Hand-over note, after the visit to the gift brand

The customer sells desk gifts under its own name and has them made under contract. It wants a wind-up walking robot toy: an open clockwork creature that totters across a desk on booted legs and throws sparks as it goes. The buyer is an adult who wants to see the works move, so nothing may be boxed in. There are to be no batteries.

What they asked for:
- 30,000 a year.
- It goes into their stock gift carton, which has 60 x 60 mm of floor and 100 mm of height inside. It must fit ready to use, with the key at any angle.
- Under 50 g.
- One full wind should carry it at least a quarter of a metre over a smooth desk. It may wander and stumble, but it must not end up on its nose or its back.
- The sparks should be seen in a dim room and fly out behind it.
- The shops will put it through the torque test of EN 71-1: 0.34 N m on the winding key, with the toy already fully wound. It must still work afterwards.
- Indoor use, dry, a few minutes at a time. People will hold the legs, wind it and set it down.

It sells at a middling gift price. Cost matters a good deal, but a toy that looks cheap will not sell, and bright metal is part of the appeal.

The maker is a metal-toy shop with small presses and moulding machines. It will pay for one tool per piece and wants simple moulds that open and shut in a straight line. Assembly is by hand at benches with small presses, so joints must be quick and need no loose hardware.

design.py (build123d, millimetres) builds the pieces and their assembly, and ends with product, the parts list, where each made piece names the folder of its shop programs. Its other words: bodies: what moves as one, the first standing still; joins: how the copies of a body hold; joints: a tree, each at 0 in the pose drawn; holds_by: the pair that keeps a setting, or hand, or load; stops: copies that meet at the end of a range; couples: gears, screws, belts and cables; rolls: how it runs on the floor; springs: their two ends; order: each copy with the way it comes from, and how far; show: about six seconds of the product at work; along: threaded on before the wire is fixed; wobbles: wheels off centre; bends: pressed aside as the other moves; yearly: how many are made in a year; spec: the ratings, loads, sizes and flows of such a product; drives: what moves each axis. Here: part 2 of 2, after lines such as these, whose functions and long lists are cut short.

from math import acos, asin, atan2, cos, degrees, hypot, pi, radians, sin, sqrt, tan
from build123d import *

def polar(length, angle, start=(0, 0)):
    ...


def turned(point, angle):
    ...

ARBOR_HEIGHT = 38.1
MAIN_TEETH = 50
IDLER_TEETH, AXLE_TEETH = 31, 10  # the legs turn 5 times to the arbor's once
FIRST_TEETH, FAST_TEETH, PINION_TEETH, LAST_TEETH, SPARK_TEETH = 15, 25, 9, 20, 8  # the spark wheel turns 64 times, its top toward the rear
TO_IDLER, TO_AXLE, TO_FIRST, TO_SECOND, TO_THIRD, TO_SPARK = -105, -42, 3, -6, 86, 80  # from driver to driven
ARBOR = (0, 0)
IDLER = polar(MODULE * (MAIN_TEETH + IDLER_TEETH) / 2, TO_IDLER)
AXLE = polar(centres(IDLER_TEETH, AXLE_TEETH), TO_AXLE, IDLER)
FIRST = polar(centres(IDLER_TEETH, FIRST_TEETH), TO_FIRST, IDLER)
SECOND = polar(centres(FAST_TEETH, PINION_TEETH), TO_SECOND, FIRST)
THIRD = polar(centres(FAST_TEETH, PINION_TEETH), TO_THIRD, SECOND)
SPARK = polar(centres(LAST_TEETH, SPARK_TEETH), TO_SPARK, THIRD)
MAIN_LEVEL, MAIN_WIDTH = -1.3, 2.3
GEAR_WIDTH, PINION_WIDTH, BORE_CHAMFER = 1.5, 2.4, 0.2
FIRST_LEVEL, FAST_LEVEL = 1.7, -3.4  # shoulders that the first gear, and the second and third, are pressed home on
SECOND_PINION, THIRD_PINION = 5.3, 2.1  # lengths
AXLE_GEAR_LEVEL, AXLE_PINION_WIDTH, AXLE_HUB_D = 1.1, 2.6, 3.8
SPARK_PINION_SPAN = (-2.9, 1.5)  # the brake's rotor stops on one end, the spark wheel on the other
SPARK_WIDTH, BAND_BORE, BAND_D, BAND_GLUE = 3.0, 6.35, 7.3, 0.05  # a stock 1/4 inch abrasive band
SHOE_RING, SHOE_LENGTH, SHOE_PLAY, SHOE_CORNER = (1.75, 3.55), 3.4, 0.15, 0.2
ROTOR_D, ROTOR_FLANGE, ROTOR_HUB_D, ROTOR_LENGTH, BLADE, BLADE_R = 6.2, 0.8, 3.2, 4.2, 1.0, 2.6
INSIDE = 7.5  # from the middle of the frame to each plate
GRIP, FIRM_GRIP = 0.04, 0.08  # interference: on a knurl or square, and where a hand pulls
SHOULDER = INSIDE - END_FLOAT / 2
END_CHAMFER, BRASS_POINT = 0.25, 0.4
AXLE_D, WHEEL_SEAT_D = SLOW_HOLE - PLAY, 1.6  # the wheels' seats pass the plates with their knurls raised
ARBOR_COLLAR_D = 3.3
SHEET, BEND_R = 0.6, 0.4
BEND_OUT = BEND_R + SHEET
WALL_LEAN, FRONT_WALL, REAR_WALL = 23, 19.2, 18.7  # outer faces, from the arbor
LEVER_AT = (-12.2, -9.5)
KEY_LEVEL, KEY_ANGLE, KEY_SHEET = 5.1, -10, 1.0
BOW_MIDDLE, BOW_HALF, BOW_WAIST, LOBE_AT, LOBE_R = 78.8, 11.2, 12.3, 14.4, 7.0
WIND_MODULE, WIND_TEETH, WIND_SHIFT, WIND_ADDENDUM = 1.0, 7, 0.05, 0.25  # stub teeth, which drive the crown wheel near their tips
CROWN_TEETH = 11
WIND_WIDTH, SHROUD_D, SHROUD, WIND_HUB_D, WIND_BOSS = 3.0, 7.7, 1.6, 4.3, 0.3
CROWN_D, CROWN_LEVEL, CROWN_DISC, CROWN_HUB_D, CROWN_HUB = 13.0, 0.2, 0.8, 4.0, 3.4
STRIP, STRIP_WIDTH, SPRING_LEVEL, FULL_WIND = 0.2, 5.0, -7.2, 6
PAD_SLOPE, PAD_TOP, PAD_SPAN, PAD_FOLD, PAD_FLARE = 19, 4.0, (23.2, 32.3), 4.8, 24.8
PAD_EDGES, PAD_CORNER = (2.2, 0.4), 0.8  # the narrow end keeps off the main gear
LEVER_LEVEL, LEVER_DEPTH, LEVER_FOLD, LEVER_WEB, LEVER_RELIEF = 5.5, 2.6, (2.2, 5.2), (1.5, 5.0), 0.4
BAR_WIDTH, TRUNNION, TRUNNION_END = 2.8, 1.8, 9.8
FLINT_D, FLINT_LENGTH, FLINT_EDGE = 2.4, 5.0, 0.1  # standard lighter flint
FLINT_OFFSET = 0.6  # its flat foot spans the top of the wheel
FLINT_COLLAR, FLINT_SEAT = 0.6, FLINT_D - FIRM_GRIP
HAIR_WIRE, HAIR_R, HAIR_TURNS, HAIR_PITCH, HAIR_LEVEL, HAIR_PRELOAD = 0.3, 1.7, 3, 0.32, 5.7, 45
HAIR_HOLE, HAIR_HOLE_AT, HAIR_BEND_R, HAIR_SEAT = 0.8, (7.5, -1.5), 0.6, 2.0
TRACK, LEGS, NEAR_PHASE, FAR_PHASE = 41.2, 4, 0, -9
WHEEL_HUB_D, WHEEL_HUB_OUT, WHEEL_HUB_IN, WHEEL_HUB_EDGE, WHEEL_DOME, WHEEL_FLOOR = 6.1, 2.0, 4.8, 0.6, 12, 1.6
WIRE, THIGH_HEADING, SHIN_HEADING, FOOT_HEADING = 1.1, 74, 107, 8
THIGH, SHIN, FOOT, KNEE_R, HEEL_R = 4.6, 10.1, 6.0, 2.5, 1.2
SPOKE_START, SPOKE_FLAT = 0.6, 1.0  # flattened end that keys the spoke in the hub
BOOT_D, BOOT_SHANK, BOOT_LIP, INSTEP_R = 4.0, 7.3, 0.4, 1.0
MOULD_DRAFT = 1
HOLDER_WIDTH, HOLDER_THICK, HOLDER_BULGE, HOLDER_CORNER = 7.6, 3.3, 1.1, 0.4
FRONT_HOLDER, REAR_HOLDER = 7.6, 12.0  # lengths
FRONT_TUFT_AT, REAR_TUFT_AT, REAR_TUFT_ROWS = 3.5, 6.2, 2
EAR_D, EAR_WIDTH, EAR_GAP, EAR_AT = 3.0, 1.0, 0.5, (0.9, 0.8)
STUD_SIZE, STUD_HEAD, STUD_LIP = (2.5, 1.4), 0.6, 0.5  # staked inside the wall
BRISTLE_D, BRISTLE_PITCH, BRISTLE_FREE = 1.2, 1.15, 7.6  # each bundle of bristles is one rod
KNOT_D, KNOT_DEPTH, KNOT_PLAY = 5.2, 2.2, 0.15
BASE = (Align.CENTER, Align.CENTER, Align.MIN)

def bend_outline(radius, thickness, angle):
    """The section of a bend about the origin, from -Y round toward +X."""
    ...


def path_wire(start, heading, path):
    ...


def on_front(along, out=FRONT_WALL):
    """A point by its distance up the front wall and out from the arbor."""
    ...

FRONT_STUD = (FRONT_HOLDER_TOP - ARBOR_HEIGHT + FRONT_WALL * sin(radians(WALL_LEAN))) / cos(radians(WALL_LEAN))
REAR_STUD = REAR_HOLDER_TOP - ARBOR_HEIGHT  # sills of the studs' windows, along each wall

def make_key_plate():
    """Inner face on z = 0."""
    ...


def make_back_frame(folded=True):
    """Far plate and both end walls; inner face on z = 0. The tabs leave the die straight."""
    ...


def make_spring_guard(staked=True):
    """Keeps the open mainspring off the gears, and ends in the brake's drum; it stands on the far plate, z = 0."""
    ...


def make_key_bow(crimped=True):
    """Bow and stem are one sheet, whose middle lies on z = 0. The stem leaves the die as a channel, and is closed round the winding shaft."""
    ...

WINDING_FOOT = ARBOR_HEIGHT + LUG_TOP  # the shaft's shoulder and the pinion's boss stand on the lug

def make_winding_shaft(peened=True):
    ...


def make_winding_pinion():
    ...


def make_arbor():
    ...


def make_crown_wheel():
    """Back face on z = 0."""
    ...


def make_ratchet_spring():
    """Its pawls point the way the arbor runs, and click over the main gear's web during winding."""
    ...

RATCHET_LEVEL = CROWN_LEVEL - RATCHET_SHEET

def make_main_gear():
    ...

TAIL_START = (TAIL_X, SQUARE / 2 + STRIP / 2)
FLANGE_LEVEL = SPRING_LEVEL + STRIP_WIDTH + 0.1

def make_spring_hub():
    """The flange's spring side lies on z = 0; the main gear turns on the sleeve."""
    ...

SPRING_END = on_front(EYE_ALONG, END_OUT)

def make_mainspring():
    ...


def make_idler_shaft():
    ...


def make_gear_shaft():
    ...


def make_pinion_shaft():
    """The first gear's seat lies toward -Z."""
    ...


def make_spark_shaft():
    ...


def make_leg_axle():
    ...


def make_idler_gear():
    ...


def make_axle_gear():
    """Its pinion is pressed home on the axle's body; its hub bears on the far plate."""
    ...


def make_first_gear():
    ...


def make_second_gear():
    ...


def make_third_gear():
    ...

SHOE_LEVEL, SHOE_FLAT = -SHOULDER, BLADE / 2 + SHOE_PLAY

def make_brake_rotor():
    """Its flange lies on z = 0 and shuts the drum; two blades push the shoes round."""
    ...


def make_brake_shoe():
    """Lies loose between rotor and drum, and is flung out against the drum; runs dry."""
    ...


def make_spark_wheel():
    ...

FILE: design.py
def make_emery_band():
    """Its grit tears sparks from the flint under a light spring."""
    with BuildPart() as band:
        Cylinder(BAND_D / 2, SPARK_WIDTH, align=BASE)
        Cylinder(BAND_BORE / 2, SPARK_WIDTH, align=BASE, mode=Mode.SUBTRACT)
    return band.part


def from_pivot(point):
    return (point[0] - LEVER_AT[0], point[1] - LEVER_AT[1])


def tangent_angle(point, radius, side):
    """Where a line from the point touches a circle about the origin."""
    return degrees(atan2(point[1], point[0]) + side * acos(radius / hypot(*point)))


WHEEL_UNDER_PAD, ARBOR_OVER_ARM = (turned(from_pivot(at), -PAD_SLOPE) for at in (SPARK, ARBOR))
FLINT_AT, FLINT_FOOT, FLINT_LEVEL = WHEEL_UNDER_PAD[0] + FLINT_OFFSET, WHEEL_UNDER_PAD[1] + BAND_D / 2, SPARK_PINION_SPAN[1] + SPARK_WIDTH / 2
FLINT_ON_PAD = (FLINT_AT, LEVER_LEVEL - BEND_R - FLINT_LEVEL)
LEVER_FOLDS = [(SHEET / 2, LEVER_FOLD), (PAD_TOP, (PAD_SPAN[0], PAD_SPAN[0] + PAD_FOLD))]  # top face and span of the bar's fold and the pad's
ARM_EDGE = [(x, top - BEND_OUT) for top, span in LEVER_FOLDS for x in span]

# a finger can lift the pad until the arm meets the arbor's collar
ARM_SLOPE = degrees(atan2(ARM_EDGE[2][1] - ARM_EDGE[1][1], ARM_EDGE[2][0] - ARM_EDGE[1][0]))
ARBOR_OFF_ARM = turned(ARBOR_OVER_ARM, -ARM_SLOPE)
LEVER_LIFT = degrees(atan2(ARBOR_OFF_ARM[1], ARBOR_OFF_ARM[0]) - asin((ARBOR_COLLAR_D / 2 + turned(ARM_EDGE[1], -ARM_SLOPE)[1]) / hypot(*LEVER_AT)))


def arm_outline():
    with BuildSketch(mode=Mode.PRIVATE) as flat:
        Polygon(*[(x, y - LEVER_DEPTH) for x, y in ARM_EDGE], *ARM_EDGE[::-1], align=None)
    return flat.sketch


def bar_outline():
    """The pivot bar with a trunnion in each plate. Y runs from the end of the bend toward the far side."""
    edge = BAR_WIDTH / 2
    with BuildSketch(mode=Mode.PRIVATE) as flat:
        with Locations((0, LEVER_LEVEL - BEND_R)):
            Rectangle(BAR_WIDTH, 2 * SHOULDER)
            RectangleRounded(TRUNNION, 2 * TRUNNION_END, TRUNNION / 3)
        Polygon((edge, LEVER_RELIEF), (LEVER_FOLD[0], LEVER_RELIEF), (LEVER_FOLD[0], 0), (LEVER_FOLD[1], 0), (LEVER_FOLD[1], LEVER_WEB[0]), (edge, LEVER_WEB[1]), align=None)
    return flat.sketch


def pad_outline():
    """Y runs from the end of the bend toward the far side."""
    narrow, wide = (LEVER_LEVEL - BEND_R - edge for edge in PAD_EDGES)
    with BuildSketch(mode=Mode.PRIVATE) as flat:
        Polygon((PAD_SPAN[0], 0), (PAD_SPAN[1], 0), (PAD_SPAN[1], wide), (PAD_FLARE + wide - narrow, wide), (PAD_FLARE, narrow), (PAD_SPAN[0], narrow), align=None)
        fillet(flat.vertices().group_by(Axis.X)[-1], PAD_CORNER)
    return flat.sketch


def make_flint_lever():
    """Its bar turns in both plates; the arm passes under the arbor to the pad, which holds the flint."""
    bar, pad = (Plane((0, top - SHEET, -BEND_R), x_dir=(1, 0, 0), z_dir=(0, 1, 0)) for top, _ in LEVER_FOLDS)
    with BuildPart() as lever:
        with BuildSketch():
            add(arm_outline())
            with Locations(HAIR_HOLE_AT):
                Circle(HAIR_HOLE / 2, mode=Mode.SUBTRACT)
        extrude(amount=SHEET)
        for (top, (start, end)), seat, outline in zip(LEVER_FOLDS, (bar, pad), (bar_outline(), pad_outline())):
            with BuildSketch(Plane.YZ.offset(start)):
                with Locations((top - BEND_OUT, -BEND_R)):
                    add(bend_outline(BEND_R, SHEET, 90), rotation=90)
            extrude(amount=end - start)
            with BuildSketch(seat):
                add(outline)
            extrude(amount=SHEET)
        with BuildSketch(pad):  # drawn collar that grips the flint
            with Locations(FLINT_ON_PAD):
                Circle((FLINT_SEAT + SHEET) / 2)
        extrude(amount=-FLINT_COLLAR)
        with BuildSketch(pad):
            with Locations(FLINT_ON_PAD):
                Circle(FLINT_SEAT / 2)
        extrude(amount=2 * SHEET, both=True, mode=Mode.SUBTRACT)
    return lever.part


def make_flint():
    with BuildPart() as flint:
        Cylinder(FLINT_D / 2, FLINT_LENGTH, align=BASE)
        chamfer(flint.edges().filter_by(GeomType.CIRCLE), FLINT_EDGE)
    return flint.part


# the lever spring lies round the bar: its straight leg bears on the front wall, its hook presses down in the lever's small hole
HAIR_START = from_pivot(on_front(HAIR_SEAT, FRONT_WALL - SHEET - HAIR_WIRE / 2))
HAIR_IN = tangent_angle(HAIR_START, HAIR_R, 1) % 360
HAIR_LEG = sqrt(hypot(*HAIR_START) ** 2 - HAIR_R ** 2)
HAIR_HOOK = polar((HAIR_HOLE - HAIR_WIRE) / 2, PAD_SLOPE - 90, turned(HAIR_HOLE_AT, PAD_SLOPE))
HAIR_OUT = tangent_angle(HAIR_HOOK, HAIR_R, -1) % 360
HAIR_ARM = sqrt(hypot(*HAIR_HOOK) ** 2 - HAIR_R ** 2)
HAIR_COIL = 360 * HAIR_TURNS + HAIR_OUT - HAIR_IN
HAIR_RISE = HAIR_PITCH * HAIR_COIL / 360
HAIR_END = LEVER_LEVEL - 2 * HAIR_WIRE - HAIR_LEVEL


def make_lever_spring():
    """Hairpin of spring wire, about 0.06 N at the flint; its close coils are drawn as a ring"""
    with BuildPart() as spring:
        with BuildSketch(Plane.XZ):
            with Locations((HAIR_R, HAIR_RISE / 2)):
                RectangleRounded(HAIR_WIRE * 1.05, HAIR_RISE + HAIR_WIRE * 1.05, HAIR_WIRE / 3)
        revolve(axis=Axis.Z)
        with BuildSketch(Plane((*HAIR_START, 0), z_dir=(*polar(1, HAIR_IN + 90), 0))):
            Circle(HAIR_WIRE / 2)
        extrude(amount=HAIR_LEG)
        with BuildLine() as arm:
            FilletPolyline((*polar(HAIR_R, HAIR_OUT), HAIR_RISE), (*HAIR_HOOK, HAIR_RISE), (*HAIR_HOOK, HAIR_END), radius=HAIR_BEND_R)
        with BuildSketch(Plane((*HAIR_HOOK, HAIR_END))):
            Circle(HAIR_WIRE / 2)
        sweep(path=arm.wire())
    return spring.part


# ---------------------------------------------------------------- leg wheels

KNEE_TURN, HEEL_TURN = SHIN_HEADING - THIGH_HEADING, SHIN_HEADING - FOOT_HEADING
KNEE_CUT, HEEL_CUT = KNEE_R * tan(radians(KNEE_TURN / 2)), HEEL_R * tan(radians(HEEL_TURN / 2))
SPOKE_PATH = [(THIGH - KNEE_CUT - SPOKE_START, 0), (KNEE_R, KNEE_TURN), (SHIN - KNEE_CUT - HEEL_CUT, 0), (HEEL_R, -HEEL_TURN), (FOOT - HEEL_CUT, 0)]
BOOT_PATH = [(BOOT_SHANK - HEEL_CUT, 0), (HEEL_R, -HEEL_TURN), (FOOT - HEEL_CUT, 0)]
FLAT_SIZE, FLAT_BLEND = (0.4 * WIRE, 1.96 * WIRE), 1.2 * WIRE


def make_spoke():
    """Runs out from the hub's centre along +X."""
    round_from = SPOKE_START + SPOKE_FLAT + FLAT_BLEND
    with BuildPart() as spoke:
        with BuildSketch(Plane.YZ.offset(round_from)):
            Circle(WIRE / 2)
        sweep(path=path_wire((round_from, 0), 0, [(THIGH - KNEE_CUT - round_from, 0), *SPOKE_PATH[1:]]))
        with BuildSketch(Plane.YZ.offset(SPOKE_START)) as flat:
            RectangleRounded(*FLAT_SIZE, WIRE / 50)
        extrude(amount=SPOKE_FLAT)
        with BuildSketch(Plane.YZ.offset(SPOKE_START + SPOKE_FLAT)):
            add(flat.sketch_local)
        with BuildSketch(Plane.YZ.offset(round_from)):
            RectangleRounded(WIRE, WIRE, 0.48 * WIRE)
        loft()
    return spoke.part


def boot_body():
    r = BOOT_D / 2
    blend = (r + INSTEP_R) * tan(radians(HEEL_TURN / 2))
    shank, toe, ankle = BOOT_SHANK - blend, FOOT - blend, polar(blend, -HEEL_TURN, (BOOT_SHANK, 0))
    heel = path_wire((shank, r), 0, [(blend - HEEL_CUT, 0), (HEEL_R + r, -HEEL_TURN), (blend - HEEL_CUT, 0)])
    instep = path_wire((shank, -r), 0, [(INSTEP_R, -HEEL_TURN)])
    with BuildPart(mode=Mode.PRIVATE) as body:
        for k in range(9):  # oval sections from heel to instep
            across = heel @ (k / 8) - instep @ (k / 8)
            with BuildSketch(Plane(instep @ (k / 8) + across / 2, x_dir=across, z_dir=across.cross(Vector(0, 0, 1)))):
                Ellipse(across.length / 2, r)
        loft()
        with BuildSketch(Plane.YZ):
            Circle(r)
        extrude(amount=shank)
        fillet(body.faces().sort_by(Axis.X)[0].edges(), BOOT_LIP)
        with BuildSketch(Location(ankle, -HEEL_TURN)):
            with BuildLine():
                Polyline((toe, r), (0, r), (0, 0), (toe + r, 0))
                RadiusArc((toe, r), (toe + r, 0), r)
            make_face()
        revolve(axis=Axis((*ankle, 0), (*polar(1, -HEEL_TURN), 0)))
    return body.part


def make_boot():
    """Moulded round the end of its spoke; mouth at the origin, shank along +X."""
    with BuildPart() as boot:
        add(boot_body())
        with BuildSketch(Plane.YZ):
            Circle(WIRE / 2)
        sweep(path=path_wire((0, 0), 0, BOOT_PATH), mode=Mode.SUBTRACT)
    return boot.part


def wheel_hub_body():
    with BuildPart(mode=Mode.PRIVATE) as body:
        for length in (WHEEL_HUB_OUT, -WHEEL_HUB_IN):
            with BuildSketch():
                Circle(WHEEL_HUB_D / 2)
            extrude(amount=length, taper=MOULD_DRAFT)
        with Locations((0, 0, WHEEL_HUB_OUT - WHEEL_DOME)):
            Sphere(WHEEL_DOME, mode=Mode.INTERSECT)
        ends = body.edges().filter_by(lambda edge: edge.is_closed).sort_by(Axis.Z)
        fillet([ends[0], ends[-1]], WHEEL_HUB_EDGE)
        with Locations(Plane.XY.offset(-WHEEL_HUB_IN).rotated((180, 0, 0))):
            CounterSinkHole((WHEEL_SEAT_D - FIRM_GRIP) / 2, WHEEL_SEAT_D / 2 + END_CHAMFER, WHEEL_HUB_IN - WHEEL_FLOOR, 90)
    return body.part


def make_wheel_hub():
    """Moulded round its four spokes, which lie in z = 0; +Z points away from the frame."""
    with BuildPart() as hub:
        add(wheel_hub_body())
        with PolarLocations(0, LEGS):
            add(make_spoke(), mode=Mode.SUBTRACT)
    return hub.part


# ---------------------------------------------------------------- brushes

def brush_holder(length, tuft_at, rows, lean, staked):
    """Its top lies on z = 0 and the wall at x = 0; the wall leans out over it by lean."""
    half, wall = HOLDER_WIDTH / 2, Plane.YZ.rotated((0, lean, 0))
    with BuildPart(mode=Mode.PRIVATE) as holder:
        with BuildSketch(Plane.XZ.offset(-EAR_GAP / 2 - EAR_WIDTH)) as ear:
            with Locations(EAR_AT):
                Circle(EAR_D / 2)
            with Locations((EAR_AT[0] - EAR_D / 2, 0)):
                Rectangle(EAR_D, EAR_AT[1], align=Align.MIN)
            with Locations(Location((0, 0), -lean)):
                Rectangle(2 * EAR_D, 2 * EAR_D, align=(Align.MAX, Align.CENTER), mode=Mode.SUBTRACT)
            Rectangle(3 * EAR_D, EAR_D, align=(Align.CENTER, Align.MAX), mode=Mode.SUBTRACT)
        extrude(amount=EAR_WIDTH)
        mirror(about=Plane.XZ)
        with BuildSketch() as top:
            with BuildLine():
                nose = length - HOLDER_BULGE
                Polyline((nose, half), (0, half), (0, -half), (nose, -half))
                ThreePointArc((nose, -half), (length, 0), (nose, half))
            make_face()
            fillet(top.vertices(), HOLDER_CORNER)
        extrude(amount=-HOLDER_THICK, taper=MOULD_DRAFT)
        with BuildSketch(Plane.XY.offset(-HOLDER_THICK)):
            with Locations((tuft_at, 0)):
                add(knot_outline(rows, KNOT_PLAY))
        extrude(amount=KNOT_DEPTH, mode=Mode.SUBTRACT)
        width, height = STUD_SIZE
        head = (width + 2 * STUD_LIP, height + 2 * STUD_LIP)
        if staked:
            with BuildSketch(wall):
                Rectangle(width, height, align=(Align.CENTER, Align.MIN))
            extrude(amount=-SHEET)
            with BuildSketch(wall.offset(-SHEET)):
                with Locations((0, height / 2)):
                    RectangleRounded(*head, STUD_LIP)
            extrude(amount=-STUD_HEAD)
        else:  # as moulded, the stud is straight and holds the plastic for its head
            slim = height * cos(radians(lean)) - SHEET * sin(radians(lean))
            reach = (width * height * SHEET + head[0] * head[1] * STUD_HEAD) / (width * slim)
            with BuildSketch(Plane.XZ):
                rise, lip = SHEET * sin(radians(lean)), tan(radians(lean))
                Polygon((0, 0), ((rise + slim) * lip, rise + slim), (-reach, rise + slim), (-reach, rise), (-SHEET * cos(radians(lean)), rise), align=None)
            extrude(amount=width / 2, both=True)
    return holder.part


def make_front_brush_holder(staked=True):
    return brush_holder(FRONT_HOLDER, FRONT_TUFT_AT, 0, WALL_LEAN, staked)


def make_rear_brush_holder(staked=True):
    return brush_holder(REAR_HOLDER, REAR_TUFT_AT, REAR_TUFT_ROWS, 0, staked)


def knot_outline(rows, play=0.0):
    with BuildSketch(mode=Mode.PRIVATE) as knot:
        if rows:
            SlotCenterToCenter(rows * BRISTLE_PITCH, KNOT_D + play)
        else:
            Circle((KNOT_D + play) / 2)
    return knot.sketch


def bristle_tuft(rows):
    """A bought knot of nylon bristles: the bound root above z = 0, the free ends below."""
    with BuildPart(mode=Mode.PRIVATE) as tuft:
        extrude(knot_outline(rows), amount=KNOT_DEPTH)
        with BuildSketch():
            for line in range(-2, 3):
                with Locations((0, line * BRISTLE_PITCH * sqrt(3) / 2)):
                    with GridLocations(BRISTLE_PITCH, 1, 5 + rows - abs(line), 1):
                        Circle(BRISTLE_D / 2)
        extrude(amount=-BRISTLE_FREE)
    return tuft.part


def make_front_tuft():
    return bristle_tuft(0)


def make_rear_tuft():
    return bristle_tuft(REAR_TUFT_ROWS)


# ---------------------------------------------------------------- places

def world(point, level=0.0):
    return [point[0], -level, ARBOR_HEIGHT + point[1]]


def place(point, level=0.0, angle=0.0):
    return Location(Plane.XZ.shift_origin((0, 0, ARBOR_HEIGHT))) * Pos(*point, level) * Rot(0, 0, angle)


def meshed(phase, teeth, driven, toward):
    """The angle at which a driven gear's gap takes the driver's tooth."""
    return toward + 180 + 180 / driven - (phase - toward) * teeth / driven


def on_key(height):
    return Pos(0, -KEY_LEVEL, height) * Rot(0, 0, KEY_ANGLE)


IDLER_PHASE = meshed(0, MAIN_TEETH, IDLER_TEETH, TO_IDLER)
AXLE_PHASE = meshed(IDLER_PHASE, IDLER_TEETH, AXLE_TEETH, TO_AXLE)
FIRST_PHASE = meshed(IDLER_PHASE, IDLER_TEETH, FIRST_TEETH, TO_FIRST)
SECOND_PHASE = meshed(FIRST_PHASE, FAST_TEETH, PINION_TEETH, TO_SECOND)
THIRD_PHASE = meshed(SECOND_PHASE, FAST_TEETH, PINION_TEETH, TO_THIRD)
SPARK_PHASE = meshed(THIRD_PHASE, LAST_TEETH, SPARK_TEETH, TO_SPARK)
SHOES = {"upper shoe": 0, "lower shoe": 180}
FLIP = Rot(180, 0, 0)
WHEELS = [place(AXLE, side * TRACK / 2, THIGH_HEADING + phase) for side, phase in ((1, NEAR_PHASE), (-1, FAR_PHASE))]
SPOKES = [wheel * Rot(0, 0, 360 * k / LEGS) for wheel in WHEELS for k in range(LEGS)]
BOOT_ON_SPOKE = Location(polar(SHIN - BOOT_SHANK, KNEE_TURN, (THIGH, 0)), KNEE_TURN)
FRONT_BRUSH = Pos(*world(on_front(FRONT_STUD))) * Rot(0, 0, 180)
REAR_BRUSH = Pos(*world((REAR_WALL, REAR_STUD)))

if __name__ == "__main__":
    spoke, boot, wheel_hub = make_spoke(), make_boot(), make_wheel_hub()
    gear_shaft, shoe = make_gear_shaft(), make_brake_shoe()
    assembly = Compound(children=[
        place(ARBOR, -INSIDE) * make_back_frame(),  # Back frame-1
        place(ARBOR, INSIDE) * make_key_plate(),  # Key plate-1
        place(ARBOR, -INSIDE) * make_spring_guard(),  # Spring guard-1
        on_key(BOW_MIDDLE) * Rot(90, 0, 0) * make_key_bow(),  # Key bow-1
        on_key(WINDING_FOOT) * make_winding_shaft(),  # Winding shaft-1
        on_key(WINDING_FOOT + WIND_BOSS) * make_winding_pinion(),  # Winding pinion-1
        place(ARBOR) * make_arbor(),  # Arbor-1
        place(ARBOR, CROWN_LEVEL) * make_crown_wheel(),  # Crown wheel-1
        place(ARBOR, RATCHET_LEVEL) * make_ratchet_spring(),  # Ratchet spring-1
        place(ARBOR, MAIN_LEVEL) * make_main_gear(),  # Main gear-1
        place(ARBOR, FLANGE_LEVEL) * make_spring_hub(),  # Spring hub-1
        place(ARBOR, SPRING_LEVEL) * make_mainspring(),  # Mainspring-1
        place(IDLER) * make_idler_shaft(),  # Idler shaft-1
        place(IDLER, MAIN_LEVEL, IDLER_PHASE) * make_idler_gear(),  # Idler gear-1
        place(AXLE) * make_leg_axle(),  # Leg axle-1
        place(AXLE, AXLE_GEAR_LEVEL - AXLE_PINION_WIDTH, AXLE_PHASE) * make_axle_gear(),  # Axle gear-1
        place(FIRST, 0, FIRST_PHASE) * FLIP * make_pinion_shaft(),  # Pinion shaft-1
        place(FIRST, FIRST_LEVEL, FIRST_PHASE) * make_first_gear(),  # First gear-1
        place(SECOND) * gear_shaft,  # Gear shaft-1
        place(SECOND, FAST_LEVEL + GEAR_WIDTH, SECOND_PHASE) * FLIP * make_second_gear(),  # Second gear-1
        place(THIRD) * gear_shaft,  # Gear shaft-2
        place(THIRD, FAST_LEVEL + THIRD_PINION, THIRD_PHASE) * make_third_gear(),  # Third gear-1
        place(SPARK, 0, SPARK_PHASE) * make_spark_shaft(),  # Spark shaft-1
        place(SPARK, SPARK_PINION_SPAN[0] - ROTOR_FLANGE) * make_brake_rotor(),  # Brake rotor-1
        *[place(SPARK, SHOE_LEVEL, angle) * shoe for angle in SHOES.values()],  # Brake shoe
        place(SPARK, SPARK_PINION_SPAN[1]) * make_spark_wheel(),  # Spark wheel-1
        place(SPARK, SPARK_PINION_SPAN[1]) * make_emery_band(),  # Emery band-1
        place(LEVER_AT, LEVER_LEVEL, PAD_SLOPE) * make_flint_lever(),  # Flint lever-1
        place(LEVER_AT, FLINT_LEVEL, PAD_SLOPE) * Pos(FLINT_AT, FLINT_FOOT) * Rot(-90, 0, 0) * make_flint(),  # Flint-1
        place(LEVER_AT, HAIR_LEVEL) * make_lever_spring(),  # Lever spring-1
        WHEELS[0] * wheel_hub,  # Wheel hub-1
        WHEELS[1] * FLIP * wheel_hub,  # Wheel hub-2
        *[at * spoke for at in SPOKES],  # Spoke
        *[at * BOOT_ON_SPOKE * boot for at in SPOKES],  # Boot
        FRONT_BRUSH * make_front_brush_holder(),  # Front brush holder-1
        REAR_BRUSH * make_rear_brush_holder(),  # Rear brush holder-1
        FRONT_BRUSH * Pos(FRONT_TUFT_AT, 0, -HOLDER_THICK) * make_front_tuft(),  # Front tuft-1
        REAR_BRUSH * Pos(REAR_TUFT_AT, 0, -HOLDER_THICK) * make_rear_tuft(),  # Rear tuft-1
    ])


def made(name, material, finish, **more):
    return {name: {"folder": name.lower().replace(" ", "_"), "material": material, "finish": finish, **more}}


def shaft_joint(name, at, **more):
    return {"name": name, "type": "hinge", "on": "frame", "moves": name, "at": world(at), "axis": [0, -1, 0], **more}


def gear_pair(follows, drive, teeth, driven, between):
    return {"follows": follows, "drive": drive, "ratio": -teeth / driven, "between": between}


def put(*copies, way=(0, -1, 0), travel=30, **more):
    return {"put": list(copies), "from": list(way), "travel": travel, **more}


def wheel_steps(number):
    legs = range(1 + LEGS * (number - 1), 1 + LEGS * number)  # boots and hub are moulded round the spokes, not pushed on
    return [{"put": [f"Spoke-{k}" for k in legs]}, *[{"put": [f"Boot-{k}"], "along": f"Spoke-{k}"} for k in legs], put(f"Wheel hub-{number}", travel=8)]


def on_pivot(point, level):
    return world((LEVER_AT[0] + point[0], LEVER_AT[1] + point[1]), level)


BLUE, GOLD, STEEL, GREY = "#0a74cf nickel", "#e08a14 nickel", "nickel", "#a9b4b8 plastic"
LEG_COPIES = range(1, 2 * LEGS + 1)
WIND, SHOW_WIND, SHOW_RUN = 360 * FULL_WIND, 410, 108

product = {
    "name": "Wind-up walking robot toy",
    "yearly": 30000,
    "pieces": {
        **made("Back frame", "steel DC01", BLUE, set=True),
        **made("Key plate", "steel DC01", BLUE),
        **made("Spring guard", "PA6", "black plastic", set=True),
        **made("Key bow", "steel DC01", GOLD, set=True),
        **made("Winding shaft", "cold-heading steel C10C", STEEL, set=True),
        **made("Winding pinion", "zinc", "#77787a zinc"),
        **made("Arbor", "cold-heading steel C10C", STEEL),
        **made("Crown wheel", "zinc", "#55565a zinc"),
        **made("Ratchet spring", "stainless spring steel 301", "stainless steel", flexible=True),
        **made("Main gear", "acetal (POM)", "#232323 plastic"),
        **made("Spring hub", "zinc", "zinc"),
        **made("Mainspring", "stainless spring steel 301", "#8c7f73 stainless steel", flexible=True),
        **made("Idler shaft", "cold-heading steel C10C", STEEL),
        **made("Idler gear", "PA6", "white plastic"),
        **made("Leg axle", "cold-heading steel C10C", STEEL),
        **made("Axle gear", "acetal (POM)", "white plastic"),
        **made("Pinion shaft", "brass C360", "brass"),
        **made("First gear", "acetal (POM)", "white plastic"),
        **made("Gear shaft", "cold-heading steel C10C", STEEL),
        **made("Second gear", "PA6", "white plastic"),
        **made("Third gear", "acetal (POM)", "white plastic"),
        **made("Spark shaft", "brass C360", "brass"),
        **made("Brake rotor", "acetal (POM)", "#232323 plastic"),
        **made("Brake shoe", "sintered steel", "blackened steel"),
        **made("Spark wheel", "sintered steel", "blackened steel"),
        **made("Flint lever", "steel DC01", BLUE),
        **made("Lever spring", "stainless spring steel 301", "stainless steel", flexible=True),
        **made("Wheel hub", "acetal (POM)", "#f1ebe6 plastic"),
        **made("Spoke", "stainless steel 304", "stainless steel"),
        **made("Boot", "TPE", "#f6efe9 plastic"),
        **made("Front brush holder", "ABS", GREY, set=True),
        **made("Rear brush holder", "ABS", GREY, set=True),
        "Flint": {"bought": "lighter flint 2.4 x 5", "material": "ferrocerium", "finish": "black", "grams": 0.15},
        "Emery band": {"bought": "abrasive band 1/4 inch, emery P120, cut 3 long", "material": "emery cloth", "finish": "#2e2a28 paint", "grams": 0.05},
        "Front tuft": {"bought": "nylon bristle knot, round, 5.2 x 9.6", "material": "PA6", "finish": "black plastic", "grams": 0.2},
        "Rear tuft": {"bought": "nylon bristle knot, oval, 5.2 x 7.5 x 9.6", "material": "PA6", "finish": "black plastic", "grams": 0.3},
    },

    "bodies": {
        "frame": ["Back frame-1", "Key plate-1", "Spring guard-1"],
        "key": ["Key bow-1", "Winding shaft-1", "Winding pinion-1"],
        "arbor": ["Arbor-1", "Crown wheel-1", "Ratchet spring-1", "Spring hub-1"],
        "main gear": ["Main gear-1"],
        "idler": ["Idler shaft-1", "Idler gear-1"],
        "leg wheels": ["Leg axle-1", "Axle gear-1", "Wheel hub-1", "Wheel hub-2", *[f"{name}-{k}" for name in ("Spoke", "Boot") for k in LEG_COPIES]],
        "first shaft": ["Pinion shaft-1", "First gear-1"],
        "second shaft": ["Gear shaft-1", "Second gear-1"],
        "third shaft": ["Gear shaft-2", "Third gear-1"],
        "spark shaft": ["Spark shaft-1", "Spark wheel-1", "Emery band-1", "Brake rotor-1"],
        **{name: [f"Brake shoe-{k}"] for k, name in enumerate(SHOES, 1)},
        "flint lever": ["Flint lever-1", "Flint-1"],
    },
    "joins": [
        ["Back frame-1", "Key plate-1", "stake"],  # four tabs are folded over, not upset
        ["Front brush holder-1", "Back frame-1", "stake"], ["Rear brush holder-1", "Back frame-1", "stake"], ["Spring guard-1", "Back frame-1", "stake"],
        ["Front tuft-1", "Front brush holder-1", "glue"], ["Rear tuft-1", "Rear brush holder-1", "glue"],
        ["Key bow-1", "Winding shaft-1", "crimp"], ["Winding shaft-1", "Winding pinion-1", "press"],
        ["Arbor-1", "Crown wheel-1", "press"], ["Arbor-1", "Spring hub-1", "press"],
        ["Idler shaft-1", "Idler gear-1", "press"], ["Leg axle-1", "Axle gear-1", "press"],
        ["Pinion shaft-1", "First gear-1", "press"], ["Gear shaft-1", "Second gear-1", "press"],
        ["Gear shaft-2", "Third gear-1", "press"], ["Spark shaft-1", "Spark wheel-1", "press"],
        ["Spark shaft-1", "Brake rotor-1", "press"], ["Emery band-1", "Spark wheel-1", "glue"],
        ["Flint-1", "Flint lever-1", "press"],
        ["Leg axle-1", "Wheel hub-1", "press"], ["Leg axle-1", "Wheel hub-2", "press"],
        *[[f"Wheel hub-{1 + (k > LEGS)}", f"Spoke-{k}", "overmould"] for k in LEG_COPIES],
        *[[f"Boot-{k}", f"Spoke-{k}", "overmould"] for k in LEG_COPIES],
    ],
    "joints": [
        shaft_joint("arbor", ARBOR, range=[-WIND, 0]),  # from the spring wound solid to the spring slack
        {"name": "key", "type": "hinge", "on": "frame", "moves": "key", "at": [0, -KEY_LEVEL, WINDING_FOOT], "axis": [0, 0, 1]},
        shaft_joint("main gear", ARBOR),  # free one way only: the pawls carry it with the running arbor
        shaft_joint("idler", IDLER), shaft_joint("leg wheels", AXLE),
        shaft_joint("first shaft", FIRST), shaft_joint("second shaft", SECOND), shaft_joint("third shaft", THIRD), shaft_joint("spark shaft", SPARK),
        *[{"name": name, "type": "slide", "on": "spark shaft", "moves": name, "at": world(SPARK, SHOE_LEVEL + SHOE_LENGTH / 2),
           "axis": [0, 0, round(cos(radians(angle)))], "range": [-SHOE_PLAY, SHOE_PLAY], "holds_by": "load"} for name, angle in SHOES.items()],
        shaft_joint("flint lever", LEVER_AT, range=[0, LEVER_LIFT]),
    ],
    # No motor and no controller: the spring's torque half and fully wound, and the speed that the brake allows half wound
    "drives": [{"joint": "arbor", "by": ["Mainspring-1", "Spring hub-1"], "rated": 0.024, "peak": 0.048, "speed": 230}],
    "stops": [
        {"joint": "flint lever", "at": 0, "between": ["Flint-1", "Emery band-1"]},
        {"joint": "flint lever", "at": LEVER_LIFT, "between": ["Flint lever-1", "Arbor-1"]},
        *[{"joint": name, "at": at, "between": [f"Brake shoe-{k}", other]} for k, name in enumerate(SHOES, 1)
          for at, other in ((-SHOE_PLAY, "Brake rotor-1"), (SHOE_PLAY, "Spring guard-1"))],
    ],
    "couples": [
        {"follows": "key", "drive": "arbor", "ratio": CROWN_TEETH / WIND_TEETH, "between": ["Winding pinion-1", "Crown wheel-1"]},
        gear_pair("idler", "main gear", MAIN_TEETH, IDLER_TEETH, ["Idler gear-1", "Main gear-1"]),
        gear_pair("leg wheels", "idler", IDLER_TEETH, AXLE_TEETH, ["Axle gear-1", "Idler gear-1"]),
        gear_pair("first shaft", "idler", IDLER_TEETH, FIRST_TEETH, ["Pinion shaft-1", "Idler gear-1"]),
        gear_pair("second shaft", "first shaft", FAST_TEETH, PINION_TEETH, ["Second gear-1", "First gear-1"]),
        gear_pair("third shaft", "second shaft", FAST_TEETH, PINION_TEETH, ["Third gear-1", "Second gear-1"]),
        gear_pair("spark shaft", "third shaft", LAST_TEETH, SPARK_TEETH, ["Spark shaft-1", "Third gear-1"]),
    ],
    "bends": [["Ratchet spring-1", "Main gear-1"]],
    "springs": [
        # A clock spring, whose coils draw in onto the hub as it is wound; listed from end to end
        {"copy": "Mainspring-1", "from": ["frame", world(SPRING_END, SPRING_LEVEL + STRIP_WIDTH / 2)], "to": ["arbor", world(TAIL_START, SPRING_LEVEL + STRIP_WIDTH / 2)]},
        {"copy": "Lever spring-1", "from": ["frame", on_pivot(HAIR_START, HAIR_LEVEL)], "to": ["flint lever", on_pivot(HAIR_HOOK, HAIR_LEVEL + HAIR_END)]},
    ],
    # It hops from boot to boot and rocks some 8 degrees between its brushes; left alone it settles 2 degrees back, on the rear one
    "rolls": {"along": [-1, 0, 0], "wheels": [["leg wheels", *[f"Boot-{k}" for k in LEG_COPIES]]], "driven_by": "leg wheels", "wobbles": True},
    "order": [
        {"group": "front brush", "steps": [{"put": ["Front brush holder-1"]}, put("Front tuft-1", way=(0, 0, -1), travel=6)]},
        {"group": "rear brush", "steps": [{"put": ["Rear brush holder-1"]}, put("Rear tuft-1", way=(0, 0, -1), travel=6)]},
        {"group": "first shaft", "steps": [{"put": ["Pinion shaft-1"]}, put("First gear-1", travel=10)]},
        {"group": "second shaft", "steps": [{"put": ["Gear shaft-1"]}, put("Second gear-1", travel=15)]},
        {"group": "third shaft", "steps": [{"put": ["Gear shaft-2"]}, put("Third gear-1", travel=15)]},
        {"group": "spark wheel", "steps": [{"put": ["Spark wheel-1"]}, put("Emery band-1", travel=5)]},
        {"group": "spark shaft", "steps": [{"put": ["Spark shaft-1"]}, put("@spark wheel", travel=10),  # pressed on with the pinion on a hollow anvil
                                           put("Brake rotor-1", way=(0, 1, 0), travel=10)]},
        # the third gear lies between the brake's rotor and the spark wheel, so the two shafts are meshed from the side and lowered together
        {"group": "spark pair", "steps": [{"put": ["@spark shaft"]}, put("@third shaft", way=(-cos(radians(TO_SPARK)), 0, -sin(radians(TO_SPARK))), travel=6)]},
        {"group": "idler", "steps": [{"put": ["Idler shaft-1"]}, put("Idler gear-1", way=(0, 1, 0), travel=15)]},
        {"group": "axle", "steps": [{"put": ["Leg axle-1"]}, put("Axle gear-1", way=(0, 1, 0), travel=25)]},
        {"group": "lever", "steps": [{"put": ["Flint lever-1"]}, put("Flint-1", way=(-sin(radians(PAD_SLOPE)), 0, cos(radians(PAD_SLOPE))), travel=6)]},
        {"group": "motor", "steps": [{"put": ["Arbor-1"]}, *[put(copy, way=(0, 1, 0), travel=20) for copy in
                                     ("Crown wheel-1", "Ratchet spring-1", "Main gear-1", "Spring hub-1", "Mainspring-1")]]},
        {"group": "key side", "steps": [{"put": ["Key plate-1"]}, put("Winding pinion-1", way=(0, 1, 0), travel=12), put("Winding shaft-1", way=(0, 0, 1), travel=20)]},
        {"group": "near wheel", "steps": wheel_steps(1)},
        {"group": "far wheel", "steps": wheel_steps(2)},
        {"put": ["Back frame-1"]},
        put("@front brush", way=(-1, 0, 0), travel=10), put("@rear brush", way=(1, 0, 0), travel=10),
        put("Spring guard-1", travel=20), put("Brake shoe-1", "Brake shoe-2", travel=20), put("@second shaft"), put("@axle", travel=35),
        put("@motor"),  # the spring's limp outer end is held 3 inside the wall meanwhile, then let onto its hook, in view between the ears
        put("@idler"), put("@first shaft"), put("@spark pair"),
        put("@lever"), put("Lever spring-1", travel=8), put("@key side"),
        put("Key bow-1", way=(*polar(1, 90 + KEY_ANGLE), 0), travel=6),  # crimped from the sides, so the lug takes no load
        put("@near wheel", travel=10), put("@far wheel", way=(0, 1, 0), travel=10),
    ],
    "show": [
        {"move": {"arbor": -SHOW_WIND}, "seconds": 1.2},
        {"move": {"arbor": SHOW_RUN - SHOW_WIND, "main gear": SHOW_RUN}, "seconds": 4.8, "steady": True},
    ],
    "spec": {"size": [None, None, 90], "grams": 40,
             "loads": [{"joint": "key", "newton_metres": 0.34}]},  # the torque test of EN 71-1, against the spring wound solid
}
